Subject: Powered right hand for our forearm prostheses

Hello,

We build myoelectric forearm prostheses and fit them with clinics. We need a powered adult right hand to build into them, about 100 a year, and can pay €7,000 each. Your shop mills and turns small precision parts. Please plan without moulds or press tools, and for one fitter at a bench.

Wearers need three grips: thumb to index finger for small things, thumb against the side of the index for a key or a card, and the whole hand round a handle. The thumb must press with 31 N at its tip. A closed grip must carry 2 kg and hold without drawing current, also when the wearer switches off and on again. Every digit should close within 1 s.

The hand fits our 40 mm quick-disconnect wrist. Its plug has four M3 threads on a 28 mm circle and a coaxial contact. Through it you get 7.4 V, at most 5 A, and two electrode signals. The motors may be rated at 24 W in all.

Without the wrist coupling the hand should weigh no more than 550 g. From the forearm to the bare middle fingertip it may be 220 mm long, and 100 mm wide across palm and open fingers, leaving out the thumb. We make the soft fingertips, covers and lid to your drawings, and supply a glove for wet work. Expect sweat and damp all the same.

People lean on these hands and catch them in door handles. The row of knuckles must take 300 N pressed toward the back of the hand, and the thumb's tip 90 N in the direction in which it bends, without damage.

Please send us a layout and your open points.

Kind regards,
Purchasing, upper-limb prostheses

# The design

**Four movements from 24 W**

The three grips need four movements: the index closes, the other fingers close, the thumb bends, and the thumb swings between the index's tip and its side. The hardest is the thumb's bend. With its tip 81 mm from the joint, 31 N asks for 2.5 N m.

A motor for each digit and one for the swing would be six. Each could then be rated at only 4 W, and six gearmotors with their electronics eat the price. One motor for everything cannot close the index alone. I settle on three equal 8 W motors, 10 mm across: one bends the thumb, one closes three fingers, and one closes the index and also swings the thumb.

**Holding a cup with the motors off**

One kilogram on the thumb's tip asks for 9.8 N × 81 mm = 0.8 N m. A plain planetary gearbox would run back under that, and need a brake or a steady current. A worm holds by itself. With module 0.7 on an 8 mm pitch diameter its lead angle is 5 degrees, whose tangent is 0.087. The grease gives a friction of 0.09 to 0.10, so it locks, though narrowly.

The chain is a 64:1 gearhead and a 30-tooth bronze wheel. Stalled at 7.4 V the motor draws 3.9 A and gives about 0.2 N m at the gearhead. Times 30, at 42% efficiency, that is 2.5 N m. At the rated 1.4 A the joint has 0.9 N m and turns at 129 degrees a second. A higher ratio would add force, but the index already needs most of its second.

At 2.5 N m the teeth carry 2.5 / 0.01055 = 237 N, all of it thrust on the worm. The gearhead's shaft shouldn't take that, so the worm runs between two thrust bearings good for 830 N static, and floats on a flat of the motor's shaft. A 90 N snag gives 90 × 81 / 10.5 = 690 N, which they still bear. The worms are case-hardened steel against phosphor bronze, and each wheel is cut down to the sector that its worm reaches.

From worm to motor cap a drive is 73 mm long. Two lie lengthwise in the palm. The third would have to send its motion through the thumb's swing axis, so I put it in the thumb. There the wheel stands still on its axle, and the worm walks round it with housing and motor. An aluminium tube, 11.8 mm outside with a 10.2 mm bore, covers the motor and serves as the thumb's bone.

**One motor for the index and the thumb's side**

The second worm turns a 6.2 mm crank, and a rod pulls the index at 7.1 mm from its knuckle. When crank and rod lie in line, the finger is open and hardly moves. I use that pause. A bevel pair, 24 to 16 teeth, turns a Geneva driver whose pin moves the thumb through 50 degrees while the crank passes 30 degrees either side of that point. The index moves 12 degrees at most meanwhile. Before and after, the driver's disc locks the thumb. If the crank goes on one way, the index closes with the thumb at its side; the other way, with the thumb opposite it. The wearer has to open the index to change grip, which I accept for a motor saved.

At peak torque the Geneva pin carries 2.5 / 1.5 / 0.0072 = 230 N in mid-swing, and 230 / cos 70° = 670 N at either end, where the walls of the follower's slot are thin and have still to be worked out. It is a hardened 2.5 mm dowel, held at both ends.

**Three fingers on one shaft**

A differential would let the three fingers wrap an odd shape, but it takes more pieces and more room in the palm. I gear all three knuckles to one countershaft, 20 teeth to 20, module 0.6, at 12 mm centres. One finger may then meet the object first and take all 2.5 N m, or 417 N on a tooth, so these gears are case-hardened.

Each outer joint follows its knuckle. A cord would stretch and need tensioning. I use a straight rod of hard stainless strip, 2 × 1.5 mm, which a grip only pulls. I estimate 840 N at worst, 280 MPa in the shank. The links are milled from 7075 aluminium, with bronze bushes on 3 mm steel axles. A block on each knuckle support meets a notch in the hub as the stop of the geared fingers; the index turns back at its crank's dead point when open.

**Frame and skin**

A load-bearing skin would have to be thick or moulded, and there is no money for moulds at 100 a year. So a milled 7075 frame carries the load, and laser-sintered nylon shells, 1.6 mm in the palm and 1.4 mm at the back, only close the hand. The frame is a 4.5 mm plate, pocketed to a 1.2 mm floor where it can spare metal. Near the wrist it keeps its full thickness on the thumb side of the index motor's window, and two 2 mm ribs run out over it from the foot. With 300 N on the index and middle knuckles alone I estimate 280 MPa, where 7075 yields near 500. Steel would be stronger than needed, at nearly three times the density.

Worm boxes, supports and bracket are milled 7075 too, with the seats that must line up within a piece cut in one set-up. Shafts are hardened steel. Gearmotors, bearings, bevel pair, dowels and screws are bought.

**Leads and current**

Three motors at 1.4 A draw 4.2 A together. A grip is then drawn tight one motor at a time, at 3.9 A, while the others rest on their worms. An absolute sensor on the crank shaft tells where the index and the thumb's side are. The other two positions are counted and stored, so nothing moves at switch-on.

The thumb's eight wires make a slack coil of at least 78 mm, where its travel takes 57 mm. The leads under the main board have loops that let it lift 25 mm to be unplugged, and keys keep each motor's plug out of the other motors' sockets.

**One fitter, one bench**

Wrist and frame go together first. Each palm drive is built and run on the bench, then set on dowels and screwed down. The fingers slide into mesh on their supports. The thumb bracket follows with its Geneva pair, then the shells and boards. The thumb goes on last, held by one cross pin. The thumb's motor unscrews once its tape and tube are off. A palm motor is slow to reach: boards, thumb and both shells come off first, then the thumb bracket and the crank's pin, or the three geared fingers, so that its drive lifts out.

**Against the email**

- Thumb force, 31 N: narrowly missed by the sum, and to be tested. 2.5 N m / 81 mm gives 30.9 N at the end of the bare tube, and a soft tip that reaches further takes a little off. That is at stall, so a battery below 7.4 V gives less. The thumb's gearhead needs a higher ratio, for which its half second leaves room. It can be chosen only with the worm's new lead angle, as it must also make good what that costs. Its wheel's teeth then carry more, so the controller will limit the current to what 31 N takes.
- 2 kg held: missed until the worms lock with more to spare. With 1 kg on the thumb and 0.5 kg each on index and middle, the thumb is worst at 0.8 N m. By calculation the worms hold it, but the locking margin is thin and vibration eats into it. A hot cup could slip that way, so the worms need a smaller lead angle, which costs some force. A thicker worm gives it, but at 9.4 mm over its threads this one has only 0.7 mm to spare in its bore. Finer teeth give it too, but are weaker. Worms, wheels and bores have to be worked out together. The model that follows has neither that angle, nor the thumb's higher ratio, nor any slip clutch, and can't be released without them.
- Closing within 1 s: met at rated torque and 7.4 V. Thumb 65 / 129 = 0.5 s, three fingers 0.62 s, index 114 / 129 = 0.88 s.
- Wrist: met as drawn, with four M3 screws on the plug's 28 mm circle. The lead from its coaxial contact brings the supply and both electrode signals.
- Supply: met with 4.2 A of 5 A for the motors together and 3 × 8 = 24 W rated, all that you allow. The controller holds each motor to 1.4 A while all three run, also as they start.
- Mass: about 480 g of 550 g without the coupling by my estimate, to be weighed. That leaves 70 g for what isn't modelled yet: the soft fingertips, covers, lid, slip clutches and the boards' chips.
- Soft fingertips, covers and lid: I still owe you their drawings. How thumb and fingers meet in the three grips can be tried only with the tips on.
- Length: met, 12 + 106.5 + 50.5 + 26.3 = 195 mm of 220 mm. Width: met, about 89 mm of 100 mm over the open fingers.
- 300 N on the knuckles: to be tested. 90 N on the thumb: missed. Damage is likely there, as 690 N meets bronze teeth that 237 N already overloads. A slip clutch at its wheel must give way above a full pinch and well below that; room for it has to be found.
- Sweat and damp: missed without the glove, which is for wet work only, and to be tested. Sweat would pit bare aluminium and creep across bare boards, so all the aluminium is anodised, dark or clear, and the boards are to be lacquered but for their sockets. The joint pins are stainless. But there are no seals, so the hand relies on the glove, and the steel inside on grease as well. For daily wear the shells need seals at their joints and openings, and the steel a plating that bears damp.
- Price: not costed, so €7,000 isn't shown. That takes machining times and suppliers' quotes. Three motors in place of six, equal drives and sintered shells serve it.

Weak spots I keep: the gearheads run at 41,500 rpm at rated torque and are wearing parts, whose life at that speed I have to get from the maker. Two can't stay. At peak the bronze teeth are loaded a little beyond what they bear for good, so they must become wider or of a stronger bronze when the worms are worked out anew. And there is no slip clutch, so on a flat battery a grip stays locked round a handle. The thumb's new one must also yield to the other hand, and so must both finger drives, which it doesn't free. Each wheel that slips needs room and teeth beyond its present sector, and after a slip the thumb and the three fingers must be counted afresh from their open stops, at the wearer's command. I expect about 1 degree of play at a geared knuckle, some 2 mm at the tip. The thumb reaches its full bend only with the fingers open.

design.py (build123d, millimetres) builds the pieces and their assembly, and ends with product, the parts list, where each made piece names the folder of its shop programs. Its other words: bodies: what moves as one, the first standing still; joins: how the copies of a body hold; joints: a tree, each at 0 in the pose drawn; stops: copies that meet at the end of a range; loops: pins that close a linkage; couples: gears, screws, belts and cables; followers: pushed along until they touch; springs: their two ends; cables: drawn only; order: each copy with the way it comes from, and how far; show: about six seconds of the product at work; stands: false if it is held, hung or bolted down; mounted: what a wall, door or bench holds; pushed: stays until it is moved on; part_of: the larger machine; in_place: wound, tied or threaded where it sits; yearly: how many are made in a year; spec: the ratings, loads, sizes and flows of such a product; drives: what moves each axis; tools: tool points with their payload. Part 1 of 4:

FILE: design.py
"""Three-motor prosthetic right hand, before its fingertips, thumb cover and board lid are fitted.

It lies on its back: x toward the thumb, y toward the fingers, z out of the palm.
"""
import cmath
import functools
import math

from build123d import *


# ---- Fits
PRESS = 0.02  # a pressed pin or bush is this much larger than its hole
KEYED_PRESS = 0.015  # a seat is this much larger than its keyed hub
RUN = 0.03  # a pin runs in a hole reamed this much over
BUSH_RUN = 0.07  # a thin bush closes by PRESS as it goes in
END_PLAY, SHAFT_PLAY = 0.05, 0.1
LEAD_IN = 0.3

# ---- Wrist
WRIST_Z = 30
COLLAR_D, COLLAR_H = 60, 12
KNURL_COUNT, KNURL_ROWS, KNURL_HIGH, KNURL_STEP = 64, 7, 0.6, 1.3
PEG_D, PEG_L, PEG_R, PEG_ANGLES = 1.8, 1.5, 19.3, (140, 160, 320, 340)  # key the collar
PLUG_D, PLUG_L, PLUG_RING_D, PLUG_RING_L = 40, 28.5, 37.5, 5  # quick-disconnect wrist, 40 mm
PLUG_NECK_D, PLUG_CORE_D, PLUG_PCD = 36, 34, 28
BALL_D, BALL_COUNT, BALL_DOWN, BALL_R = 3, 20, 21.3, 19
CONTACT_D, CONTACT_L = 12, 20
PLATE_D, PLATE_SEAT_D, PLATE_T, PLATE_BORE, PLATE_FLOOR, PLATE_RIM = 49.6, 49.9, 6, 18, 2.6, 1.6
PALM_SCREW_ANGLES, BACK_SCREW_ANGLES, RIM_SCREW_Y = (83, 27, -3), (-60, -120), 4
FOOT_SCREWS = [(x, z) for x in (-15, 15) for z in (-6, 6)]

# ---- Frame
FRAME_Z0, FRAME_Z1, CHANNEL_Z, POST_TOP = 13.5, 18, 17, 34
FOOT_W, FOOT_T, FOOT_TOP, FOOT_BORE = 36, 4, 39.5, 12
FRAME_OUTLINE = [(-FOOT_W / 2, PLATE_T), (21.5, PLATE_T), (21.5, 24), (32, 33.6), (37.4, 59), (37.4, 88), (40, 95), (40, 111.5), (8, 111.5), (-37.2, 106.4), (-35.6, 90), (-31.5, 66), (-23.5, 34)]
FRAME_POCKETS = [[(-7.1, 24), (4.2, 24), (4.9, 38.8), (0.4, 38.8), (0.4, 58), (-4.1, 58)], [(22.4, 42), (28, 42), (31.6, 58), (22.4, 58)],
                 [(26, 64.2), (35, 64.2), (35, 69.4), (26, 69.4)], [(22.6, 86.4), (35.6, 86), (37, 92.4), (22.6, 92.4)],
                 [(19.4, 105.6), (29.8, 105.6), (29.8, 110), (19.4, 110)], [(-3, 88), (1.8, 88), (0.6, 104.6), (8.4, 104.6), (8.4, 110), (-3.9, 108.6)]]
POCKET_FLOOR = 14.7
FRAME_POSTS, POST_D, PAD_D = [(-3, 84.5), (21, 95.8)], 4.6, 5.2
# Two ribs run out from the foot: x at the foot, far end, and the y at which the top has fallen to the pads' height
RIB_T, RIB_FILLET, RIBS = 2, 2.1, [(-9.6, FRAME_POSTS[0], 62), (20.5, (20.5, 36), 27)]
BACK_SCREWS = [(-28, 67), (26, 103)]
DOWEL_D, DOWEL_L, DOWEL_OUT = 2.5, 6, 2

# ---- Gearmotors, worms and bearings
MOTOR_D, MOTOR_L, GEARHEAD_L, NOSE_D, NOSE_PITCH, NOSE_L = 10, 44, 17, 9, 0.5, 3
LEAD_WAY = (8, 4.4)  # behind a motor: its lead leaves the middle of the end cap, so the can may stop at any angle
MOTOR_SHAFT_D, MOTOR_SHAFT_L, MOTOR_FLAT = 2, 7, 0.7
VOLTS, MOTOR_AMPS = 7.4, {"rated": 1.4, "peak": 3.9}
MOTOR_OHMS, MOTOR_CONSTANT, GEARHEAD_RATIO = 1.9, 0.00109, 64  # the constant in N m an ampere
WORM_BEARING_BORE, SEAT_D, WORM_BEARING_W = 5, 8, 2  # MR85
THRUST_D, THRUST_W, THRUST_WASHER_T, THRUST_BORE = 10, 4, 1.1, 10.1
WORM_JOURNAL_D, TIGHT_SEAT_D = WORM_BEARING_BORE - 0.01, SEAT_D - 0.01
PRESSURE_ANGLE = 25  # of worms and spur gears, for thick roots
WORM_MODULE, WORM_D, WORM_HALF, WHEEL_TEETH, WHEEL_W, WORM_CENTRES = 0.7, 8, 4.2, 30, 5, 14.55
THROAT_W = 4.4  # beyond this the wheel's flanks run straight out, and let the grease in
WORM_LEAD = math.pi * WORM_MODULE
WORM_HELIX = math.degrees(math.atan(WORM_MODULE / WORM_D))
WORM_ROOT_GAP, WORM_NECK_D, WORM_SHOULDER, WORM_GRIP, WORM_RELIEF_D = 0.29, 6.2, 6.2, 6, 3.4
THRUST_END = WORM_SHOULDER + THRUST_W
WORM_END = THRUST_END + 0.3 + WORM_BEARING_W
NOSE_START = WORM_END + 1
MOTOR_FACE = NOSE_START + NOSE_L
MOTOR_BUSH_D, MOTOR_BUSH_PITCH, MOTOR_BUSH_PILOT, DRIVE_SLOT_W, DRIVE_SLOT_DEEP = 11.5, 0.5, 10.9, 2, 1
MOTOR_BUSH_START, MOTOR_BUSH_THREAD = THRUST_END + END_PLAY, WORM_END + 0.8  # it is tightened on a shoulder, which leaves the worm its end play
BOX_HALF, BOX_NOSE_D, WHEEL_ROOM_R, EYE_R = 6.75, 12.2, 11.6, 5.5
FLANGE_HALF, FLANGE_START, FLANGE_T, FLANGE_ROW = 12, 1, 3.8, 9.4
BOX_SCREWS, BOX_DOWELS = [(FLANGE_ROW, 3.6), (FLANGE_ROW, 13.2), (-FLANGE_ROW, 8.4)], [(FLANGE_ROW, 8.4), (-FLANGE_ROW, 13.2)]
BLOCK_T, BLOCK_L, BLOCK_FOOT, BLOCK_SCREW_AT = 5, 15, 7, 5
BUSH_BORE, BUSH_SEAT_L, BUSH_FLANGE_D, BUSH_WALL = 6, 3, 12, 1  # flanged composite bush 6 x 8 x 4: 2,500 N against 1,200 N at peak torque
MAIN_JOURNAL_D, WHEEL_BORE, END_BORE, SHAFT_COLLAR_D, SHAFT_COLLAR_T = BUSH_BORE - RUN, 7, 5.5, 9.6, 1.2
JOURNAL_FILLET = 0.5  # where a shaft bends most, at its collar
KEY_W, KEY_L, LONG_KEY_L, KEY_DEEP, KEYWAY_DEEP = 2, 6, 12, 1.2, 1  # DIN 6885 A
HUB_L, WHEEL_HUB_D, PINION_HUB_D = 7.5, 11.6, 9.4
SECTOR = {"thumb": (-66, 42), "index": (-246, 30), "fingers": (90, 222)}  # each wheel has teeth only where its worm reaches
BACKLASH, SPLAYED_BACKLASH, WORM_BACKLASH = 0.025, 0.13, 0.05  # taken off each tooth; a splayed gear takes up most of its pinion's

# ---- Fingers
KNUCKLE_Z, FAN = 33, 4
ROW_ANGLE, RING_AT, INDEX_AT = 5, (-8.6, 104.8), (35.2, 107.3)
ROW = {"middle": 22.5, "ring": 0, "little": -23.4}  # along the row of geared knuckles
FINGERS = ("index", "middle", "ring", "little")
FIRST_L = {"index": 49, "middle": 50.5, "ring": 45, "little": 35}
ROD_L = {"index": 51.7, "middle": 52.2, "ring": 47.2, "little": 36.1}
BENT = {"index": 46, "middle": 34, "ring": 34, "little": 26}
TO_OPEN, KNUCKLE_TRAVEL = 40, 80
LEVER = {"long": (7.5, 20), "little": (7.5, 66)}  # the rod's pin on the outer link: radius, angle
ANCHOR = {"long": (5.5, -30), "little": (5.5, -62)}  # the spring's pin beyond the outer joint
ROD_FOOT, SUPPORT_NOSE_R = (9, -67), 2.1  # the rod's pin on the support, so far forward that a straight rod clears the hub
ROD_T, ROD_W, ROD_EYES, ROD_FILLET = 1.5, 2, (2.6, 2.1), 3
AXLE_D, PIN_D, SPRING_PIN_D, GEAR_PIN_D = 3, 2.2, 1, 1.5
KNUCKLE_R, KNUCKLE_W, KNUCKLE_BACK_R, KNUCKLE_CORE_R, HOOD_BORE, HOOD_END = 7.6, 10.5, 5.6, 2.8, 13.5, 159
HUB_BUSH_D, ROD_BUSH_D, BUSH_L = 4.2, 3.2, 10.6
STOP_R, STOP_CORE_R, STOP_FILLET, STOP_FACE = 6.7, 3.2, 1.1, 1.6  # a notch in the hub meets a block on the support
WEB_HALF, FORK_GAP, FORK_W, FORK_R, FORK_ROOT, BRIDGE_L, LEVER_ROOM, BAR_HALF = 1.1, 5.2, 8.6, 3, 4.2, 2.8, 10.4, 2.8
SUPPORT_W, SUPPORT_GAP, SUPPORT_R, SUPPORT_FLOOR = 14, 10.8, 3.6, -11.2
SUPPORT_FOOT, SUPPORT_HEEL, SUPPORT_SCREWS, SUPPORT_DOWEL = 8, -11, (0.6, -8), -3.7
OUTER_T, OUTER_HEEL_R, OUTER_TIP, OUTER_TIP_R, TIP_PIN = 5, 3.4, (24, -1.1), 2.3, (24.4, -1.8)
ROD_SLOT, SPRING_SLOT = 1.7, 2.6
TIP_HOLE_D, TIP_HOLE_AT = 1.5, (11.4, 1.4)  # pins the soft fingertip
ROD_SLOT_FLOOR, SPRING_SLOT_FLOOR, TIP_SLOT_FLOOR = 9.6, -0.5, 23
SPRING_D, SPRING_WIRE, SPRING_FREE = 2.2, 0.3, 17
# sleeve sections: along the finger, half width, back, palm side
SLEEVE_ROWS = {
    "index": [(-10, 8.6, -9, 7.6), (0, 9.3, -11.5, 7.8), (10, 9.5, -12.8, 7.8), (22, 8.8, -11.4, 7.9), (35, 8, -9, 8.2), (49, 7.5, -7, 8.2)],
    "middle": [(-10, 8.6, -9, 7.6), (0, 9, -11, 7.8), (10, 8.8, -12.2, 7.8), (23, 8.1, -10.6, 7.9), (36, 7.5, -8.4, 8.2), (50.5, 7.2, -6.6, 8.2)],
    "ring": [(-10, 8.6, -9, 7.6), (0, 9, -11, 7.8), (10, 8.6, -11.6, 7.8), (21, 7.7, -9.8, 7.8), (33, 7, -7.6, 7.8), (45, 6.8, -6.2, 7.6)],
    "little": [(-10, 8.4, -9, 7), (0, 8.6, -11, 7.2), (9, 8.4, -11.4, 7.4), (18, 7.7, -9.8, 7.4), (26, 7, -8, 7), (35, 6.4, -7.6, 6.4)]}
SLEEVE_CAP = {"index": 8, "middle": 8, "ring": 7.5, "little": 5.5}
SLEEVE_NOTCH = {"index": 9, "middle": 7.4, "ring": 6.6, "little": 7.4}
SLEEVE_FULL, SLEEVE_GAP, SLEEVE_SLOT, SLEEVE_SLOT_L = 3, 0.25, 6, 11.5
SLEEVE_WALL, SLEEVE_ENDS = 1.4, (10, 13)  # hollow between its two solid ends
SLEEVE_VENT_D, SLEEVE_VENTS = 1, {"index": [(3.8, 26)], "little": [(-3.3, 22), (3.3, 22)]}
SIDE_HOLE_D, SIDE_HOLES, SIDE_FLOOR = 2, [(11.5, -6), (4.6, 1.6), (-4.6, -0.6)], 7.2  # on the index sleeve's thumb side
SLEEVE_PIN_D, SLEEVE_PIN_AT = 2.2, (7, 30)  # the bronze pin in the index hub, which its sleeve seats against
PIN_HEAD_D, PIN_HEAD_T, PIN_HEAD_AT = 3.6, 0.8, 6

# ---- Three-finger gearing
GEAR_MODULE, GEAR_TEETH, GEAR_W, PINION_W, PINION_ASIDE = 0.6, 20, 4.1, 4, 0.25
GEAR_CENTRES = GEAR_MODULE * GEAR_TEETH
GEAR_PIN_R, GEAR_PIN_SPREAD = 3.7, 42  # three pins, all in the hub's web: 225 N each at peak torque, against 790 N
SPLAYED_LAG = 0.55  # sets a splayed gear in the middle of its play
SHAFT_Z, COUNTER_WHEEL_X = 30.7, -11.7

# ---- Index crank
CRANK_CENTRES, CRANK_R, CRANK_T, CRANK_HUB_R, CRANK_FLAT = 31.8, 6.2, 4.6, 4.8, 2.3
CONROD_L, CONROD_T, CONROD_W, CONROD_PIN_D, CONROD_EYE_R = 30.4, 2, 3.2, 3, 2.7
ROCKER = (7.1, 62)  # the rod meets it at 40 degrees or more
CONROD_X, INDEX_WHEEL_X = 3.25, -20
# Straight bevel pair, 20 degrees: teeth, the hub's diameter, and its back measured from the apex
BEVEL_MODULE, BEVEL_FACE, BEVEL_PRESSURE_ANGLE, BEVEL_FLAT = 0.8, 3.5, 20, 1.6
BEVEL_TEETH, BEVEL_HUB_D, BEVEL_BACK = {"gear": 24, "pinion": 16}, {"gear": 10.6, "pinion": 7}, {"gear": 10, "pinion": 12}
MAGNET_D, MAGNET_T, MAGNET_SEAT_D, MAGNET_SUNK = 4, 2, 4.1, 0.8  # in the crank shaft's end, facing the angle sensor
SENSOR_BOARD, SENSOR_SCREWS, SENSOR_LEAD = (-8.7, -6.6, 6.6, 4.4), [(-6.6, -4.4), (-6.6, -0.8)], (4.6, 0)
SENSOR_PAD, SENSOR_PAD_H = [(-8.4, -6.2), (-5, -6.2), (-5, FLANGE_START), (-9.4, FLANGE_START), (-8.4, 0)], 3

# ---- Thumb
THUMB_PIVOT, THUMB_HEADING, THUMB_RANGE = (22.9, 52.7, 53.5), -28, (-20, 45)
SWING, SWING_Z, SWING_LEAN = 50, 38.1, ROW_ANGLE - 2 * FAN  # the swing axis lies along the index, so that the swung thumb meets its tip
SHAFT_D = 4  # of the swing and Geneva shafts
JOURNAL_D, HUB_BORE = SHAFT_D - 0.01, SHAFT_D + 0.02
GENEVA_CENTRES, GENEVA_ENTRY, GENEVA_T, GENEVA_R, DISC_R = 16, 45, 3, 12.4, 4.8
GENEVA_PIN_D, GENEVA_PIN_L, GENEVA_ARM_R, GENEVA_ARM_T, GENEVA_GAP = 2.5, 8, 2.7, 2, 0.2
GENEVA_PLAY, GENEVA_RELIEF = 0.05, 0.5  # in the lock and the slot; between the follower's horns and the disc's cut-out
CARRIER_HALF, CARRIER_R, CARRIER_UNDER, CARRIER_END = 4.2, 4, 4, 20
FOLLOWER_HUB_D, FOLLOWER_FILLET, DRIVER_HUB_D, FOLLOWER_PINS = 7, 1.1, 7.4, [(5, -85), (9, -85)]
NEAR_WALL, FAR_WALL, WALL_R, BRACKET_Z, BRACKET_T = (-14.1, -10.1), (7.2, 11.2), 4.4, 23.4, 2.4
SWING_BUSH_D, SWING_FLANGE_D, SWING_FLANGE_T, SWING_SHAFT_L = 6, 7.4, 0.6, 26
BRACKET_OUTLINE = [(-12, -14.1), (4, -14.1), (5, -20), (21.6, -20), (23.6, -10.1), (-4.4, -10.1), (-4.4, 2), (22, 2), (23.6, 5), (23.6, 11.2), (-4.4, 11.2), (-12, 6)]
BRACKET_SCREWS, BRACKET_DOWELS = [(-9, -11.2), (-9, 3.4), (17, -17), (21, 8.2)], [(-9, -4), (8.3, -17)]
CORD_D, CORD_HOLE_D, CORD_HOLES = 1.3, 3, [(12.4, -17.4), (20.6, -12.8)]
HOUSING_T, HOUSING_R, HOUSING_TOP_R, HOUSING_SIDE, HOUSING_END, HOUSING_NOSE = 14, 5.2, 4.2, 21.4, 29, -1.5
HEEL_OUTLINE = [(7.4, 12.5), (7.4, 10.4), (-0.9, 2), (1, -7.4), (5.5, -5.8), (7.3, -9.6), (7.3, -NOSE_START)]
HEEL_STEP_AT, HEEL_STEPS = (13.4, -1), [(8.6, 0.25), (10.2, 0.5)]  # radius, depth
HEEL_GROOVE, HEEL_GROOVE_W, HEEL_HOLE_D = [(3.6, -3), (7.2, -1.6)], 0.5, 1
WORM_WINDOW = (11.8, -8.8, 15.2, -2.6)  # the worm is greased through it
CLEVIS_GAP, CLEVIS_FLOOR, CLEVIS_END, WHEEL_POCKET = 6.4, 7.6, 11.5, (9.4, 2.8)
THUMB_AXLE_D, THUMB_AXLE_FLAT, AXLE_TIP_D, AXLE_TOP, THUMB_BUSH_WALL, UPPER_SEAT_TOP = 7, 2.6, 5, 5.5, 0.6, 6
WHEEL_PIN_D, WHEEL_PIN_L = 2, 10
STOP_PIN_D, STOP_PIN_L, STOP_PIN_AT, STOP_GROOVE_W, STOP_GROOVE_DEEP = 3, 6, (7.5, -10), 3.2, 2
CLAMP_X, CLAMP_SCREWS, CLAMP_HALF, CLAMP_EDGE, CLAMP_START, SLIT = 7.2, (20, 24), 3.4, 5.5, 14.5, 0.6
CLAMP_TOP, CLAMP_RECESS = 5.2, (17.8, 26.2)  # the screws' heads lie sunk between the lug's two ends
PEG_HOLE_D, PEG_HOLES, PEG_HOLE_DEEP = 1.5, [(17.9, 12), (12.4, 12)], 1  # locate the soft cover
SIGHT_HOLE_D, SIGHT_HOLES = 1, (21.3, 26.7)  # in the clamp's outer side
GREASE_SCREW_AT = (9.5, -2.3)
SLIT_SAW_D, SLIT_SAW_AT = 16, (3, 22.5)
TUBE_D, TUBE_BORE, TUBE_END, WRAP_START, WRAP_END, WRAP_T = 11.8, 10.2, 81, 52.5, 80, 0.4
RETAINER_SCREWS, RETAINER_W, RETAINER_FOOT = [(9.3, -10.6), (19.8, 5.6)], 3.2, 1
SMALL_THREAD_L, SMALL_HOLE_L = 3.6, 4.2  # of the blind M1.6 holes
ARCH_AT, ARCH_W, ARCH_H = 11.6, 5.4, 3.4
WIRE_D, WIRES = 0.8, 8
WIRE_SLEEVE_BORE, WIRE_SLEEVE_T, WIRE_SLEEVE_SKEW = (4.1, 2.3), 0.2, 11
LONG_SLEEVE, SHORT_SLEEVE = (-16, 6), (18, 26)

# ---- Shells: y, little-finger side, thumb side, back, palm, fullness
SHELL_ROWS = [(0.3, -28.3, 28.6, 1.6, 58.4, 2), (8, -26.8, 30.5, 2.5, 57.2, 2.05), (16, -26.6, 33, 3.6, 54.8, 2.3), (24, -28.3, 35.2, 4.8, 52.3, 2.7),
              (32, -31, 37, 5.8, 50.2, 3.2), (40, -33.6, 38.4, 6.5, 48.7, 3.7), (48, -35.8, 39.4, 6.9, 47.7, 4.2), (56, -37.6, 40.5, 7, 47, 4.6),
              (64, -38.8, 41.6, 7, 46.6, 5), (72, -39.4, 42.8, 7, 46.4, 5.4), (80, -39.6, 43.8, 7, 46.2, 5.8), (88, -39.7, 44.3, 7, 46, 6.2),
              (97, -40.2, 44.3, 7, 45.7, 6.4), (106, -40.4, 43.6, 7.1, 45, 6.4), (115, -40, 42.8, 7.4, 44, 6.4)]
SHELL_WALL, BACK_WALL, PARTING_Z, LIP_Z, LINING_Z, INDEX_ROOM_R = 1.6, 1.4, 24, 18.3, 43.8, 9.6
SHELL_FRONT = [(-46, 107.2), (8, 113.4), (50, 113.4)]
PAD_EDGE = [(-44, 88), (-34.5, 92.3), (-23.5, 95.8), (-13, 98.8), (5, 101.7), (24, 102.5), (38, 102.3), (44, 100), (48, 95)]
PAD_HOLE_D = 3.4
PAD_HOLES = [(39, 99.3), (38.2, 94.8), (37.5, 88.5), (29.5, 100), (29, 95.6), (28, 89), (18.2, 99.7), (21, 95.8), (20.6, 86), (8.5, 99.3), (5.3, 95.3), (4.3, 86),
             (-2.7, 96.3), (-2.8, 91.4), (-3, 84.5), (-13.4, 95.4), (-13.3, 90.7), (-13.4, 83.6), (-23.5, 91.2), (-23, 86), (-34.8, 88.8), (-34.2, 84.2)]
PAD_WINDOW, PAD_PEEP = (13.4, 94.3, 5.4, 7.6), (13.5, 88.6, 2.2)
THENAR = [(34.5, 64.5), (24, 63.8), (13.4, 61.6), (8.2, 54), (6.9, 45), (8.2, 37.2), (14, 33), (22, 28), (32, 29), (36, 41), (37, 54)]
SCOOP_AT, SCOOP_R, SCOOP_Z = (29, 61), 110, 45.1
NOTCH = (18.6, 9.8, 30.5)  # the connector board's bay: side wall, near and far end

# ---- Boards
BOARD_T, BOARD_Z, LINK_BOARD_Z = 1, 43, 39.5
BOARD_OUTLINE = [(-0.5, 15), (3.3, 80.3), (-28.2, 78.2), (-29, 64), (-27, 47.5), (-20.6, 31), (-14.2, 14.5)]
BOARD_BAY = [(3, 14), (4.6, 81.2), (-29, 79), (-29.9, 64), (-27.9, 47.3), (-15, 13.6)]
LID_SEAT, LID_SEAT_DEEP = [(3.4, 12.4), (5.4, 82.8), (-45, 79.4), (-45, 12.4)], 0.6
BOARD_SCREWS = [(-26, 62.5), (-13.4, 74), (-11.8, 17)]
BOARD_SOCKETS = {"thumb": (-13, 50, 0), "index": (-13, 56.2, 0), "fingers": (-13, 62.4, 0), "wrist": (-13, 68.6, 0), "sensor": (-2.6, 62.4, 90)}  # x, y, angle
BOARD_WELL = (-22, 46, -0.2, 71.3)
LID_INSERTS, LID_SCREWS = [(-32.4, 66), (-28, 40.2), (-19.3, 17.5)], [(6.8, 18.5), (13.6, 30.6)]
SIDE_SCREW_AT = (43.5, 93, 35)  # holds the thumb cover's edge
LINK_BOARD = (19.2, 10.3, 28.4, 30)
LINK_BOARD_SCREWS, LINK_SOCKET, LINK_LEAD_X = [(21.4, 12.4), (21.4, 27.9)], (29, 20.2), 21.4
SOCKET_H, SOCKET_DEEP, SOCKET_WALLS, PLUG_OUT, ANCHOR_TAB, LEG_W = 5.3, 2.8, (0.85, 0.6), 1.2, (1.4, 2.6, 0.3), 0.5
CONNECTORS = {"thumb": (8, 1.27, 11, 2.4, (-3, 3)), "index": (8, 1.27, 11, 2.4, (-5, -2)), "fingers": (8, 1.27, 11, 2.4, (2, 5)),
              "wrist": (4, 2.5, 10, 3.2, (-1, 1)), "sensor": (3, 1.27, 4.6, 2.4, (-1.6, 1.6))}
INSERT_D, INSERT_L = 2.6, 3


# ---- Places worked out from the sizes
def polar(r, angle):
    return cmath.rect(r, math.radians(angle))


def xy(point):
    return (point.real, point.imag)


def heading(point):
    return math.degrees(cmath.phase(point))


def arm_angle(pivot, arm, far, rod, side):
    """The angle of an arm about pivot whose end a rod joins to the point far."""
    d = far - pivot
    return heading(d) + side * math.degrees(math.acos((arm**2 + abs(d) ** 2 - rod**2) / (2 * arm * abs(d))))


def spot(place, *at):
    return (place * Pos(*at)).position


def way(place, *along):
    return spot(place, *along) - place.position


def kind(finger):
    return "little" if finger == "little" else "long"


ALONG_X, ALONG_Y, FLIP = Location(Plane.YZ), Rot(-90, 0, 0), Rot(180, 0, 0)
DROP = KNUCKLE_Z - SHAFT_Z
GEAR_X = -WEB_HALF - GEAR_W / 2
GEAR_BACK = math.sqrt(GEAR_CENTRES**2 - DROP**2)
MESH_ANGLE = math.degrees(math.asin(DROP / GEAR_CENTRES))
SPLAY = {"middle": -FAN, "ring": 0, "little": FAN}
GEAR_ANGLE = {f: MESH_ANGLE + 5 * 360 / GEAR_TEETH - SPLAYED_LAG * abs(SPLAY[f]) / FAN for f in ROW}
PINION_ANGLE = GEAR_ANGLE["ring"] + 180 / GEAR_TEETH
ROW_PLACE = Pos(*RING_AT, KNUCKLE_Z) * Rot(0, 0, ROW_ANGLE)
KNUCKLE = {"index": Pos(*INDEX_AT, KNUCKLE_Z) * Rot(0, 0, ROW_ANGLE - 2 * FAN),
           **{f: ROW_PLACE * Pos(u, -GEAR_X * math.sin(math.radians(SPLAY[f]))) * Rot(0, 0, SPLAY[f]) for f, u in ROW.items()}}
CLOSED = {f: min(BENT[f], BENT["middle"]) + KNUCKLE_TRAVEL - TO_OPEN for f in FINGERS}
OPENED = {f: CLOSED[f] - KNUCKLE_TRAVEL - 2 * (f == "index") for f in FINGERS}  # the index turns back at its crank's dead point, short of its stop
FIRST = {f: KNUCKLE[f] * Rot(BENT[f], 0, 0) for f in FINGERS}
ELBOW = {f: polar(FIRST_L[f], BENT[f]) for f in FINGERS}
LEVER_ANGLE = {f: arm_angle(ELBOW[f], LEVER[kind(f)][0], polar(*ROD_FOOT), ROD_L[f], -1) for f in FINGERS}
OUTER_ANGLE = {f: LEVER_ANGLE[f] - LEVER[kind(f)][1] for f in FINGERS}
ROD_HEAD = {f: ELBOW[f] + polar(LEVER[kind(f)][0], LEVER_ANGLE[f]) for f in FINGERS}
SPRING_ENDS = {f: (ELBOW[f] + polar(*ANCHOR[kind(f)]) * polar(1, BENT[f]), ELBOW[f] + complex(*TIP_PIN) * polar(1, OUTER_ANGLE[f])) for f in FINGERS}


def on_finger(finger, point=0j, angle=0, x=0):
    """A place in a finger's plane, with z along its axles."""
    return KNUCKLE[finger] * ALONG_X * Pos(*xy(point), x) * Rot(0, 0, angle)


COUNTER = ROW_PLACE * Pos(0, -GEAR_BACK, -DROP)
PINION_X = {f: u + GEAR_X - PINION_ASIDE + GEAR_BACK / 2 * math.sin(math.radians(SPLAY[f])) for f, u in ROW.items()}
# On the flanks that grip, a splayed gear's straight teeth lie along those of a pinion with this helix.
PINION_HELIX = {f: round(-SPLAY[f] * math.sin(math.radians(MESH_ANGLE + PRESSURE_ANGLE)) / math.cos(math.radians(PRESSURE_ANGLE)), 1) for f in ROW}
KEYED = ("middle", "little")  # the ring finger's pinion is cut on the countershaft

CRANK_AT = complex(-math.sqrt(CRANK_CENTRES**2 - DROP**2), -DROP)
CRANK = KNUCKLE["index"] * Pos(0, *xy(CRANK_AT))
ROCKER_AT = polar(ROCKER[0], ROCKER[1] + BENT["index"])
CRANK_ANGLE = arm_angle(CRANK_AT, CRANK_R, ROCKER_AT, CONROD_L, 1)
CRANK_PIN_AT = CRANK_AT + polar(CRANK_R, CRANK_ANGLE)
ROCKER_OPEN = arm_angle(0, ROCKER[0], CRANK_AT, CRANK_R + CONROD_L, -1)
DEAD_POINT = heading(polar(ROCKER[0], ROCKER_OPEN) - CRANK_AT) - CRANK_ANGLE
CRANK_RANGE = [round(arm_angle(CRANK_AT, CRANK_R, polar(ROCKER[0], ROCKER[1] + CLOSED["index"]), CONROD_L, s) - CRANK_ANGLE, 1) for s in (-1, 1)]
CRANK_X = CONROD_X - 0.1 - CRANK_T
APEX_X = INDEX_WHEEL_X - WHEEL_W / 2 + HUB_L + BEVEL_BACK["gear"]  # where the Geneva shaft's axis meets the crank shaft's
BEVEL_RATIO = BEVEL_TEETH["gear"] / BEVEL_TEETH["pinion"]
BEVEL_PINION_ANGLE = 180 + 180 / BEVEL_TEETH["pinion"] + BEVEL_RATIO * (180 - CRANK_ANGLE)

THUMB = Pos(*THUMB_PIVOT) * Rot(0, 0, THUMB_HEADING)
THUMB_RISE = THUMB_PIVOT[2] - SWING_Z
PIVOT_SEEN = spot(CRANK.inverse(), *THUMB_PIVOT)  # from the crank shaft
GENEVA_DIP = math.degrees(math.asin((SWING_Z - SHAFT_Z) / GENEVA_CENTRES))
GENEVA_AT = polar(GENEVA_CENTRES, -GENEVA_DIP)
SWING_ARM, APEX_Y = PIVOT_SEEN.X - APEX_X + GENEVA_AT.real, -PIVOT_SEEN.Y
BRACKET = Pos(*THUMB_PIVOT) * Rot(0, 0, SWING_LEAN) * Pos(-SWING_ARM, 0, -THUMB_RISE)
AXLE_PLACE = BRACKET * Pos(SWING_ARM, 0, THUMB_RISE)
GENEVA = BRACKET * Pos(GENEVA_AT.real, 0, GENEVA_AT.imag) * ALONG_Y
GENEVA_Y = -CARRIER_HALF - GENEVA_T
DRIVER_ANGLE = 180 + GENEVA_DIP + BEVEL_RATIO * DEAD_POINT  # mid-swing falls on the index's dead point
DRIVER = GENEVA * Pos(0, 0, GENEVA_Y) * Rot(0, 0, DRIVER_ANGLE)
GENEVA_THROW = GENEVA_CENTRES * math.sin(math.radians(SWING / 2)) / math.sin(math.radians(SWING / 2 + GENEVA_ENTRY))
GENEVA_MOUTH = GENEVA_CENTRES * math.sin(math.radians(GENEVA_ENTRY)) / math.sin(math.radians(SWING / 2 + GENEVA_ENTRY))
HUB_END = FAR_WALL[0] - SWING_FLANGE_T - END_PLAY
DRIVER_END = HUB_END - GENEVA_Y
DRIVER_PIN_AT = DRIVER_END - 4


def on_shaft(shaft, x, angle=0, side=1):
    """A place on a cross shaft, with z along it toward side."""
    return shaft * ALONG_X * Pos(0, 0, x) * Rot(0, 0, angle) * (FLIP if side < 0 else Pos())


# Each drive: origin in the middle of its worm, z toward the motor, x toward the wheel.
PALM_DRIVES = ("index", "fingers")
SHAFT = {"index": CRANK, "fingers": COUNTER}
SHAFT_ANGLE = {"index": CRANK_ANGLE, "fingers": PINION_ANGLE}
WHEEL_X = {"index": INDEX_WHEEL_X, "fingers": COUNTER_WHEEL_X}
BLOCK_X = {"index": CRANK_X - 0.2 - BLOCK_T, "fingers": PINION_X["middle"] - PINION_W / 2 - 2.4 - BLOCK_T}
TO_BUSH = SHAFT_PLAY + BUSH_WALL  # from a thrust face to the seat of its bush
UNDER_WHEEL = Location(Plane((0, 0, -WORM_CENTRES), x_dir=(0, 0, 1), z_dir=(0, -1, 0)))
THUMB_WORM = Location(Plane((WORM_CENTRES, 0, 0), x_dir=(-1, 0, 0), z_dir=(0, 1, 0)))
DRIVE = {"thumb": THUMB * THUMB_WORM, **{d: SHAFT[d] * Pos(WHEEL_X[d], 0, 0) * UNDER_WHEEL for d in PALM_DRIVES}}
WHEEL = {"thumb": AXLE_PLACE, **{d: on_shaft(SHAFT[d], WHEEL_X[d], SHAFT_ANGLE[d]) for d in PALM_DRIVES}}
BLOCK = {d: on_shaft(SHAFT[d], BLOCK_X[d]) for d in PALM_DRIVES}
PINION = {f: on_shaft(COUNTER, PINION_X[f], PINION_ANGLE) for f in KEYED}


def worm_place(drive):
    """The worm, turned so that its groove takes the wheel's tooth."""
    tooth = way(DRIVE[drive].inverse() * WHEEL[drive], 1, 0, 0)
    return DRIVE[drive] * Rot(0, 0, -WHEEL_TEETH * math.degrees(math.atan2(tooth.Z, -tooth.X)) % 360)


WRIST = Location(Plane((0, 0, WRIST_Z), x_dir=(1, 0, 0), z_dir=(0, -1, 0)))  # z toward the forearm


# ---- Sketches and features that several pieces share
CUT = Mode.SUBTRACT


def outline(points, radius=0):
    area = sum(a[0] * b[1] - a[1] * b[0] for a, b in zip(points, [*points[1:], points[0]]))
    with BuildSketch() as sketch:
        Polygon(*(points if area > 0 else points[::-1]), align=None)
        if radius:
            fillet(sketch.vertices(), radius)
    return sketch.sketch


def oblong(x0, y0, x1, y1, radius=0):
    return outline([(x0, y0), (x1, y0), (x1, y1), (x0, y1)], radius)


def discs(d, *centres):
    with BuildSketch() as sketch:
        with Locations(*(centres or [(0, 0)])):
            Circle(d / 2)
    return sketch.sketch


def sector(r, start, end):
    with BuildSketch() as sketch:
        with BuildLine():
            arc = CenterArc((0, 0), r, start, end - start)
            Polyline(arc @ 1, (0, 0), arc @ 0)
        make_face()
    return sketch.sketch


def belt(*rounds):
    """The outline of a belt round circles (x, y, r), listed anticlockwise."""
    circles = [(complex(x, y), r) for x, y, r in rounds]
    normals = [heading(b - a) - math.degrees(math.acos((r - s) / abs(b - a))) for (a, r), (b, s) in zip(circles, circles[1:] + circles[:1])]
    with BuildSketch() as sketch:
        with BuildLine():
            for k, (centre, r) in enumerate(circles):
                after, s = circles[(k + 1) % len(circles)]
                arc = CenterArc(xy(centre), r, normals[k - 1], (normals[k] - normals[k - 1]) % 360)
                Line(arc @ 1, xy(after + polar(s, normals[k])))
        make_face()
    return sketch.sketch


def flatted(d, flat, count=1):
    """A round with a flat on its +x side, or on both."""
    with BuildSketch() as sketch:
        Circle(d / 2)
        with PolarLocations(flat + d / 2, count):
            Rectangle(d, d, mode=CUT)
    return sketch.sketch


def grown(sketch, by):
    with BuildSketch() as larger:
        add(sketch)
        offset(amount=by)
    return larger.sketch


def blended(sketch, radius):
    """The same outline with its inside corners rounded."""
    return grown(grown(sketch, radius), -radius)


def slab(sketch, start, end, mode=Mode.ADD, on=Plane.XY):
    """Extrudes a sketch between two heights over a plane."""
    plane = on if isinstance(on, Plane) else Plane(on)
    return extrude(plane.offset(start) * sketch, end - start, dir=plane.z_dir, mode=mode)


def drill(d, start, end, *centres, on=Plane.XY):
    slab(discs(d, *centres), start, end, CUT, on)


def turn(profile, mode=Mode.ADD, on=Location()):
    """Revolves a profile of (diameter, z) about z."""
    revolve(on * (Plane.XZ * outline([(d / 2, z) for d, z in profile])), Axis(on.position, way(on, 0, 0, 1)), mode=mode)


def mouth(d, on, size=LEAD_IN):
    """A lead-in where a hole of d opens toward +z."""
    turn([(0, 0), (d + 2 * size, 0), (0, -d / 2 - size)], CUT, on)


def rod_profile(d, start, end, edge=LEAD_IN):
    return [(0, start), (d - 2 * edge, start), (d, start + edge), (d, end - edge), (d - 2 * edge, end), (0, end)]


def cross_hole(z, angle=0):
    drill(GEAR_PIN_D, -DRIVER_HUB_D, DRIVER_HUB_D, on=Pos(0, 0, z) * Rot(0, 0, angle) * ALONG_X)


def pitch_d(module, teeth, helix=0):
    return module * teeth / math.cos(math.radians(helix))


def half_tooth(r, teeth, pressure, backlash, radius):
    """Half the angle of an involute tooth at a radius; r is the pitch radius."""
    roll = math.acos(min(r * math.cos(pressure) / radius, 1))
    return math.degrees(math.pi / 2 / teeth - backlash / 2 / r + math.tan(pressure) - pressure - math.tan(roll) + roll)


def tooth_outline(module, teeth, r, pressure, flank, rise=0):
    """Teeth all round, one of them on +x; flank(radius, side, middle) is a point on a flank."""
    base, root, tip = r * math.cos(pressure), r - 1.25 * module + 0.6 * rise, r + module
    foot, edges = base if base > root + 0.1 else root, []
    for middle in (k * 360 / teeth for k in range(teeth)):
        for side in (-1, 1):
            edges.append(Edge.make_three_point_arc(*(flank(v, side, middle) for v in (foot, (foot + tip) / 2, tip))))
            if foot > root:
                edges.append(Edge.make_line(flank(root, side, middle), flank(foot, side, middle)))
        edges.append(Edge.make_line(flank(tip, -1, middle), flank(tip, 1, middle)))
        edges.append(Edge.make_line(flank(root, 1, middle), flank(root, -1, middle + 360 / teeth)))
    return Wire.combine(edges)[0]


def tooth_rim(module, teeth, helix, backlash, z, rise=0):
    """The outline at z from the middle of a right-handed gear; where its mate reaches less deep by rise, the teeth are thicker."""
    r = pitch_d(module, teeth, helix) / 2
    pressure = math.atan(math.tan(math.radians(PRESSURE_ANGLE)) / math.cos(math.radians(helix)))
    twist = math.degrees(z * math.tan(math.radians(helix)) / r)

    def flank(radius, side, middle):
        return (*xy(polar(radius, middle + twist + side * half_tooth(r, teeth, pressure, backlash - 2 * rise * math.tan(pressure), radius))), z)

    return tooth_outline(module, teeth, r, pressure, flank, rise)


def toothed(module, teeth, width, helix=0, backlash=BACKLASH, z=0):
    face = Face(tooth_rim(module, teeth, helix, backlash, -width / 2))
    twist = math.degrees(2 * width * math.tan(math.radians(helix)) / pitch_d(module, teeth, helix))
    add(Pos(0, 0, z) * (Solid.extrude_linear_with_rotation(face, (0, 0, -width / 2), (0, 0, width), twist) if helix else Solid.extrude(face, (0, 0, width))))


def throat_rise(z):
    """Toward a wheel's faces its gaps rise by as much as the worm's thread falls away."""
    return math.hypot(WORM_D / 2, min(abs(z), THROAT_W / 2)) - WORM_D / 2


def throated(drive):
    """A sector of worm wheel teeth with hollow flanks, which wrap the worm and touch it along the whole throat."""
    face, edge = WHEEL_W / 2, THROAT_W / 2
    for heights in ((-face, -edge), (-edge, 0, edge), (edge, face)):
        add(Solid.make_loft([tooth_rim(WORM_MODULE, WHEEL_TEETH, WORM_HELIX, WORM_BACKLASH, z, throat_rise(z)) for z in heights]))
    slab(sector(WHEEL_ROOM_R, *SECTOR[drive]), -WHEEL_W, WHEEL_W, Mode.INTERSECT)


def hub_profile(d, width):
    end = HUB_L - width / 2
    return [(0, width / 2), (d, width / 2), (d, end - LEAD_IN), (d - 2 * LEAD_IN, end), (0, end)]


def keyed_hub(d, bore, width):
    """A hub on the +z side of a gear, with its keyway under the tooth on +x."""
    turn(hub_profile(d, width))
    drill(bore, -width, HUB_L)
    slab(oblong(0, -KEY_W / 2, bore / 2 + KEYWAY_DEEP, KEY_W / 2), -width, HUB_L, CUT)


def key_place(bore, width):
    """The floor of the keyseat under a gear's hub."""
    return Pos(bore / 2 - KEY_DEEP, 0, (HUB_L - width) / 2) * ALONG_X


def key_outline(length=KEY_L):
    return belt(*((0, side * (length - KEY_W) / 2, KEY_W / 2) for side in (-1, 1)))


def stepped(start, *steps):
    """The profile of a shaft from its steps (diameter, end), with a lead-in at each end."""
    points = [p for (d, end), before in zip(steps, [start, *(end for _, end in steps)]) for p in ((d, before), (d, end))]
    return [*rod_profile(steps[0][0], start, 0)[:3], *points[1:-1], *rod_profile(steps[-1][0], 0, steps[-1][1])[3:]]


def section(y, x0, x1, z0, z1, full, mid, count=40):
    """A rounded outline across y, widest at the height mid. full: 2 an ellipse, 6 nearly square."""
    points = []
    for k in range(count):
        c, s = xy(polar(1, 360 * k / count - 90))
        r = (abs(c) ** full + abs(s) ** full) ** (-1 / full)
        points.append(Vector((x0 + x1) / 2 + (x1 - x0) / 2 * r * c, y, mid + (z1 - mid if s > 0 else mid - z0) * r * s))
    return Wire([Edge.make_spline(points, periodic=True, parameters=list(range(count + 1)))])


def evenly(rows, count):
    """Rows at even steps along the skin: a loft through uneven ones bulges."""
    steps = [math.hypot(b[0] - a[0], b[1] - a[1]) for a, b in zip(rows, rows[1:])]
    out = []
    for k in range(count):
        run, i = k * sum(steps) / (count - 1), 0
        while i < len(steps) - 1 and run > steps[i]:
            run, i = run - steps[i], i + 1
        out.append([a + (b - a) * run / steps[i] for a, b in zip(rows[i], rows[i + 1])])
    return out


# ---- Wrist
COLLAR_PEGS = [xy(polar(PEG_R, a)) for a in PEG_ANGLES]


def make_collar():
    root, bore, seat = COLLAR_D - 2 * KNURL_HIGH, PLUG_NECK_D + 0.4, COLLAR_H - 1.5
    start = (COLLAR_H - (KNURL_ROWS + 1) * KNURL_STEP) / 2
    with BuildPart() as knurl:  # rows of diamonds, each half a pitch on from the last
        rows = []
        for row in range(KNURL_ROWS + 2):
            high = KNURL_HIGH * (0 < row <= KNURL_ROWS)
            rows.append(Wire.make_polygon([(*xy(polar(root / 2 + high * ((k + row) % 2), k * 180 / KNURL_COUNT)), start + row * KNURL_STEP) for k in range(2 * KNURL_COUNT)]))
        add(Solid.make_loft(rows, ruled=True), clean=False)
        add(Solid.make_cylinder(root / 2 - 1, COLLAR_H), clean=False, mode=CUT)
    with BuildPart() as collar:
        turn([(bore, 0), (bore + 4.4, 0), (bore + 4.4, seat - 1), (root - 5, seat - 1), (root - 5, 0), (root - 1.2, 0), (root - 0.2, 0.5),
              (root - 0.2, COLLAR_H - 0.6), (root - 1.4, COLLAR_H), (PLUG_D + 0.4, COLLAR_H), (PLUG_D + 0.4, seat), (bore, seat)])
        slab(discs(PEG_D, *COLLAR_PEGS), -PEG_L, 0)
        add(knurl.part, clean=False)
    return collar.part


PLUG_SCREWS = [xy(polar(PLUG_PCD / 2, a)) for a in range(0, 360, 90)]
PLUG_SCREW_SEAT = -PLATE_FLOOR
BALL_PLACES = [Rot(0, 0, k * 360 / BALL_COUNT) * Pos(BALL_R, 0, BALL_DOWN) for k in range(BALL_COUNT)]


def rim_place(angle):
    """On the wrist plate's rim, with z outward."""
    return Rot(0, 0, angle) * Pos(PLATE_D / 2, 0, -RIM_SCREW_Y) * ALONG_X


def make_wrist_plate():  # pocketed between the bosses of its screws
    with BuildSketch() as pocket:
        Circle(PLATE_D / 2 - PLATE_RIM)
        with PolarLocations(0, 2):
            add(oblong(10.1, -9.2, PLATE_D, 9.2, 3.2), mode=CUT)
        with Locations(*(Rot(0, 0, angle) for angle in PALM_SCREW_ANGLES + BACK_SCREW_ANGLES)):
            add(belt((PLATE_D / 2 - 5.2, 0, 2.2), (PLATE_D, 0, 2.2)), mode=CUT)
        offset(amount=-2.1)
        offset(amount=2.1)
    with BuildPart() as plate:
        turn(rod_profile(PLATE_D, -PLATE_T, 0, 0.5))
        slab(pocket.sketch, -PLATE_T, -PLATE_FLOOR, CUT)
        drill(PLATE_BORE, -PLATE_T, 0)
        drill(3.4, -PLATE_T, 0, *PLUG_SCREWS)
        drill(6, -PLATE_T, PLUG_SCREW_SEAT, *PLUG_SCREWS)
        drill(3, -PLATE_T, 0, *FOOT_SCREWS)
        drill(PEG_D + 0.5, -PEG_L - 0.5, 0, *COLLAR_PEGS)
        for angle in PALM_SCREW_ANGLES + BACK_SCREW_ANGLES:
            drill(2, -5, 1, on=rim_place(angle))
            drill(1.6, -6, 0, on=rim_place(angle))
    return plate.part


def make_wrist_plug():
    """Body of the quick-disconnect wrist: neck, flange, race and bright end ring."""
    ring, seat = PLUG_L - PLUG_RING_L, COLLAR_H - 1.5
    with BuildPart() as plug:
        turn([(CONTACT_D, 0), (PLUG_NECK_D - 1, 0), (PLUG_NECK_D, 0.5), (PLUG_NECK_D, seat), (PLUG_D, seat), (PLUG_D, COLLAR_H + 0.5), (PLUG_CORE_D, COLLAR_H + 0.5),
              (PLUG_CORE_D, ring), (PLUG_RING_D, ring), (PLUG_RING_D, PLUG_L - 0.6), (PLUG_RING_D - 1.2, PLUG_L), (PLUG_CORE_D - 2, PLUG_L), (PLUG_CORE_D - 2, 6), (CONTACT_D, 6)])
        drill(3, 0, 6, *PLUG_SCREWS)
    return plug.part


def make_ball_cage():
    start, end = COLLAR_H + 0.5 + END_PLAY, PLUG_L - PLUG_RING_L - END_PLAY
    with BuildPart() as cage:
        turn([(PLUG_CORE_D + 0.1, start), (PLUG_D, start), (PLUG_D, end - 0.4), (PLUG_D - 0.8, end), (PLUG_CORE_D + 0.1, end)])
        for place in BALL_PLACES:
            drill(BALL_D + 0.1, -BALL_D / 2, BALL_D, on=place * ALONG_X)
    return cage.part


def make_wrist_ball():
    with BuildPart() as ball:
        Sphere(BALL_D / 2)
    return ball.part


def make_wrist_contact():
    with BuildPart() as contact:
        turn([(0, 0), (CONTACT_D + 2 * PRESS, 0), (CONTACT_D + 2 * PRESS, 6), (CONTACT_D + 3, 6), (CONTACT_D + 3, CONTACT_L), (7, CONTACT_L), (7, 12), (4, 12), (4, 5), (0, 5)])
    return contact.part


# ---- Frame and palm drives
def plan(place):
    """The same place, on the floor."""
    return Pos(0, 0, -place.position.Z) * place


def on_floor(place, *at):
    return tuple(spot(place, *at))[:2]


FLANGE_X, BLOCK_BASE = FRAME_Z1 - SHAFT_Z + WORM_CENTRES, FRAME_Z1 - SHAFT_Z
CHEEK = Pos(WORM_CENTRES, WHEEL_W / 2 + TO_BUSH, 0) * ALONG_Y * FLIP  # the seat of the bush in a worm box
SENSOR_SEAT = Pos(WORM_CENTRES, BOX_HALF + SENSOR_PAD_H, 0) * ALONG_Y * FLIP
BLOCK_SOLE = Pos(BLOCK_L / 2 - EYE_R, BLOCK_BASE, BLOCK_T / 2) * ALONG_Y
BLOCK_HOLES = [(side * BLOCK_SCREW_AT, 0) for side in (-1, 1)]
DRIVE_SCREWS = [p for d in PALM_DRIVES for p in [on_floor(DRIVE[d], 0, *at) for at in BOX_SCREWS] + [on_floor(BLOCK[d] * BLOCK_SOLE, *at) for at in BLOCK_HOLES]]
DRIVE_DOWELS = [p for d in PALM_DRIVES for p in [on_floor(DRIVE[d], 0, *at) for at in BOX_DOWELS] + [on_floor(BLOCK[d] * BLOCK_SOLE, 0, 0)]]
KNUCKLE_SCREWS = [on_floor(KNUCKLE[f], 0, y) for f in FINGERS for y in SUPPORT_SCREWS]
KNUCKLE_DOWELS = [on_floor(KNUCKLE[f], 0, SUPPORT_DOWEL) for f in FINGERS]
PAD_SCREWS, PAD_DOWELS = ([on_floor(BRACKET, *p) for p in points] for points in (BRACKET_SCREWS, BRACKET_DOWELS))

def make_frame():  # a pocketed plate whose solid neck is ribbed to its foot, for 300 N on the knuckles
    root = PLATE_T + FOOT_T
    with BuildSketch() as ribs:
        add(oblong(-FOOT_W / 2, PLATE_T, FRAME_OUTLINE[1][0], root))
        for x, end, _ in RIBS:
            add(belt((x, root - RIB_T / 2, RIB_T / 2), (*end, RIB_T / 2)))
    with BuildSketch() as pads:
        add(ribs.sketch)
        add(discs(POST_D, FRAME_POSTS[0]))
        add(discs(PAD_D, *PAD_SCREWS))
        for pair in (PAD_SCREWS[:2], (PAD_DOWELS[1], PAD_SCREWS[2])):
            add(belt(*((*p, PAD_D / 2) for p in pair)))
    with BuildPart() as frame:
        slab(blended(outline(FRAME_OUTLINE), 2 * RIB_FILLET), FRAME_Z0, FRAME_Z1)
        for pocket in FRAME_POCKETS:
            slab(outline(pocket, RIB_FILLET), POCKET_FLOOR, FRAME_Z1, CUT)
        slab(blended(ribs.sketch, RIB_FILLET), FRAME_Z1, POST_TOP)
        for x, _, low in RIBS:
            slab(outline([(root, POST_TOP), (low, BRACKET_Z), (120, BRACKET_Z), (120, POST_TOP)]), x - 10, x + 10, CUT, Plane.YZ)
        slab(oblong(-FOOT_W / 2, PLATE_T, FOOT_W / 2, root), FRAME_Z1, FOOT_TOP)
        slab(discs(POST_D, *FRAME_POSTS), FRAME_Z1, POST_TOP)
        slab(blended(pads.sketch, RIB_FILLET), FRAME_Z1, BRACKET_Z)
        for drive in PALM_DRIVES:  # a window takes each worm box and its motor
            with BuildSketch(mode=Mode.PRIVATE) as window:
                add(oblong(-BOX_NOSE_D / 2 - 0.6, -NOSE_START - 0.6, BOX_NOSE_D / 2 + 0.6, 0, 1.6))
                add(oblong(-BOX_HALF - 1.2, -WORM_SHOULDER - 1.2, BOX_HALF + 1.2, 2.2, 1.6))
                add(oblong(-BOX_HALF - 0.3, -2, BOX_HALF + 0.3, MOTOR_FACE + 1.2, 1.6))
                add(oblong(-MOTOR_D / 2 - 0.4, 0, MOTOR_D / 2 + 0.4, MOTOR_FACE + MOTOR_L + 1, 1.6))
                add(oblong(-LEAD_WAY[0] / 2, 0, LEAD_WAY[0] / 2, MOTOR_FACE + MOTOR_L + LEAD_WAY[1], 3.1))
            slab(window.sketch, -BOX_HALF, FLANGE_X, CUT, DRIVE[drive] * ALONG_X)
        for finger in FINGERS:  # a channel clocks each support, and a dowel sets its centres
            slab(oblong(-SUPPORT_FOOT / 2 - END_PLAY, SUPPORT_HEEL - 1.7, SUPPORT_FOOT / 2 + END_PLAY, 12, 1.6), CHANNEL_Z, FRAME_Z1, CUT, plan(KNUCKLE[finger]))
        drill(3.2, FRAME_Z0, CHANNEL_Z, *KNUCKLE_SCREWS)
        drill(2.7, FRAME_Z0, FRAME_Z1, *DRIVE_SCREWS)
        drill(2.5, FRAME_Z0, BRACKET_Z, *PAD_SCREWS)
        drill(DOWEL_D - PRESS, FRAME_Z0, BRACKET_Z, *PAD_DOWELS, *DRIVE_DOWELS, *KNUCKLE_DOWELS)
        drill(3.4, -PLATE_T - FOOT_T, -PLATE_T, *FOOT_SCREWS, on=WRIST)
        drill(FOOT_BORE, -PLATE_T - FOOT_T, -PLATE_T, on=WRIST)
        drill(2, FRAME_Z0, FRAME_Z1, *BACK_SCREWS)
        drill(1.6, POST_TOP - 4.5, POST_TOP, *FRAME_POSTS)
        drill(1.25, POST_TOP - 5.5, POST_TOP, *FRAME_POSTS)
    return frame.part


def worm_bores(on=Location()):
    """From the far end: radial bearing, thrust bearings and worm, then the shoulder, pilot and thread of the motor bush."""
    drill(SEAT_D - 1.2, -NOSE_START, 0, on=on)
    drill(SEAT_D, -WORM_END, 0, on=on)
    drill(THRUST_BORE, -THRUST_END, MOTOR_FACE, on=on)
    drill(MOTOR_BUSH_PILOT, MOTOR_BUSH_START, MOTOR_FACE, on=on)
    drill(MOTOR_BUSH_D - MOTOR_BUSH_PITCH, WORM_END - 0.8, MOTOR_FACE, on=on)
    drill(MOTOR_BUSH_D, WORM_END, MOTOR_FACE, on=on)


def make_worm_box():  # holds worm and wheel at their centres; a pad on its cheek takes an angle sensor
    cheek = CHEEK.position.Y - BOX_HALF
    with BuildPart() as box:
        slab(oblong(0, -BOX_HALF, BOX_HALF, BOX_HALF), -WORM_SHOULDER, MOTOR_FACE)
        slab(discs(2 * BOX_HALF), -WORM_SHOULDER, MOTOR_FACE)
        slab(discs(BOX_NOSE_D), -NOSE_START, 0)
        slab(oblong(-FLANGE_HALF, FLANGE_START, FLANGE_HALF, MOTOR_FACE, 2), FLANGE_X, FLANGE_X + FLANGE_T, on=ALONG_X)
        slab(oblong(-WORM_CENTRES, -EYE_R, 0, EYE_R), cheek, 0, on=CHEEK)
        slab(discs(2 * EYE_R), cheek, 0, on=CHEEK)
        drill(2 * WHEEL_ROOM_R, 0, 2 * FLANGE_HALF, on=CHEEK)
        drill(TIGHT_SEAT_D, cheek, 0, on=CHEEK)
        mouth(TIGHT_SEAT_D, CHEEK)
        slab(outline(SENSOR_PAD), 0, SENSOR_PAD_H + 1, on=SENSOR_SEAT)
        drill(1.6, 0, SMALL_THREAD_L, *SENSOR_SCREWS, on=SENSOR_SEAT)
        drill(1.25, 0, SMALL_HOLE_L, *SENSOR_SCREWS, on=SENSOR_SEAT)
        worm_bores()
        drill(2.5, FLANGE_X, FLANGE_X + FLANGE_T, *BOX_SCREWS, on=ALONG_X)
        drill(DOWEL_D + RUN, FLANGE_X, FLANGE_X + FLANGE_T, *BOX_DOWELS, on=ALONG_X)
    return box.part


def make_bearing_block():  # its toe points the way that a grip pulls it
    toe = BLOCK_L - EYE_R
    with BuildPart() as block:
        slab(outline([(-EYE_R, BLOCK_BASE), (toe, BLOCK_BASE), (toe, BLOCK_BASE + BLOCK_FOOT), xy(polar(EYE_R, 35)), (-EYE_R, 0)]), 0, BLOCK_T)
        slab(discs(2 * EYE_R), 0, BLOCK_T)
        drill(TIGHT_SEAT_D, 0, BLOCK_T)
        mouth(TIGHT_SEAT_D, FLIP)
        drill(2.5, 0, 5, *BLOCK_HOLES, on=BLOCK_SOLE)
        drill(2.05, 0, 6, *BLOCK_HOLES, on=BLOCK_SOLE)
        drill(DOWEL_D + RUN, 0, -BLOCK_BASE, on=BLOCK_SOLE)
    return block.part


MOTOR_BUSH_PROFILE = [*rod_profile(MOTOR_BUSH_PILOT - RUN, MOTOR_BUSH_START, 0, 0.1)[:3], (MOTOR_BUSH_PILOT - RUN, MOTOR_BUSH_THREAD - 0.5),
                      (MOTOR_BUSH_D, MOTOR_BUSH_THREAD), (MOTOR_BUSH_D, MOTOR_FACE), (0, MOTOR_FACE)]


def make_motor_bush():
    """Tightened by its slot before the gearmotor's nose is screwed into it; it backs the thrust bearing"""
    with BuildPart() as bush:
        turn(MOTOR_BUSH_PROFILE)
        drill(TIGHT_SEAT_D, MOTOR_BUSH_START, MOTOR_FACE)
        drill(NOSE_D - NOSE_PITCH, WORM_END, MOTOR_FACE)
        drill(NOSE_D, NOSE_START - 0.1, MOTOR_FACE)
        slab(oblong(-MOTOR_BUSH_D, -DRIVE_SLOT_W / 2, MOTOR_BUSH_D, DRIVE_SLOT_W / 2), MOTOR_FACE - DRIVE_SLOT_DEEP, MOTOR_FACE, CUT)
    return bush.part


WORM_TIP_D, WORM_ROOT_D = WORM_D + 2 * WORM_MODULE, WORM_D - 2.5 * WORM_MODULE
WORM_SIDE = [(WORM_TIP_D, WORM_HALF), (WORM_NECK_D, WORM_HALF), (WORM_NECK_D, WORM_SHOULDER), (WORM_JOURNAL_D, WORM_SHOULDER),
             (WORM_JOURNAL_D, WORM_END - 0.4), (WORM_BEARING_BORE - 0.6, WORM_END - 0.1), (0, WORM_END - 0.1)]
WORM_PROFILE = [(d, -z) for d, z in WORM_SIDE[::-1]] + WORM_SIDE


def make_worm():
    low, high = WORM_ROOT_D / 2, WORM_TIP_D / 2 + 0.1
    wide = WORM_ROOT_GAP / 2 + (high - low) * math.tan(math.radians(PRESSURE_ANGLE))
    with BuildPart() as groove:
        with BuildLine():
            path = Helix(WORM_LEAD, WORM_LEAD, WORM_D / 2)
        sweep(Plane.XZ * outline([(low, -WORM_ROOT_GAP / 2), (high, -wide), (high, wide), (low, WORM_ROOT_GAP / 2)]), path, is_frenet=True)
    with BuildPart() as worm:
        turn(WORM_PROFILE, on=Rot(0, 0, 90))
        for k in range(-3, 3):
            add(Pos(0, 0, k * WORM_LEAD) * groove.part, mode=CUT)
        slab(flatted(MOTOR_SHAFT_D + SHAFT_PLAY, MOTOR_FLAT + SHAFT_PLAY / 2), -WORM_END, WORM_END, CUT)  # floats on the gearhead's shaft
        drill(WORM_RELIEF_D, -WORM_END, WORM_END - WORM_GRIP)
    return worm.part


def palm_wheel(drive):
    with BuildPart() as wheel:
        throated(drive)
        slab(discs(WHEEL_HUB_D), -WHEEL_W / 2, WHEEL_W / 2)
        keyed_hub(WHEEL_HUB_D, WHEEL_BORE, WHEEL_W)
        mouth(WHEEL_BORE, Pos(0, 0, HUB_L - WHEEL_W / 2))
    return wheel.part


def make_worm_wheel():
    return palm_wheel("index")


def make_fingers_wheel():
    return palm_wheel("fingers")


def pinion(finger):
    with BuildPart() as gear:
        toothed(GEAR_MODULE, GEAR_TEETH, PINION_W, PINION_HELIX[finger], SPLAYED_BACKLASH)
        keyed_hub(PINION_HUB_D, END_BORE, PINION_W)
    return gear.part


def make_middle_pinion():
    return pinion("middle")


def make_little_pinion():
    return pinion("little")


# Each shaft: a wheel pressed against a collar, two journals, and what it drives pressed against their shoulders.
WHEEL_SEAT_D, END_SEAT_D = WHEEL_BORE + KEYED_PRESS, END_BORE + KEYED_PRESS
WHEEL_FACE = {d: WHEEL_X[d] - WHEEL_W / 2 for d in PALM_DRIVES}
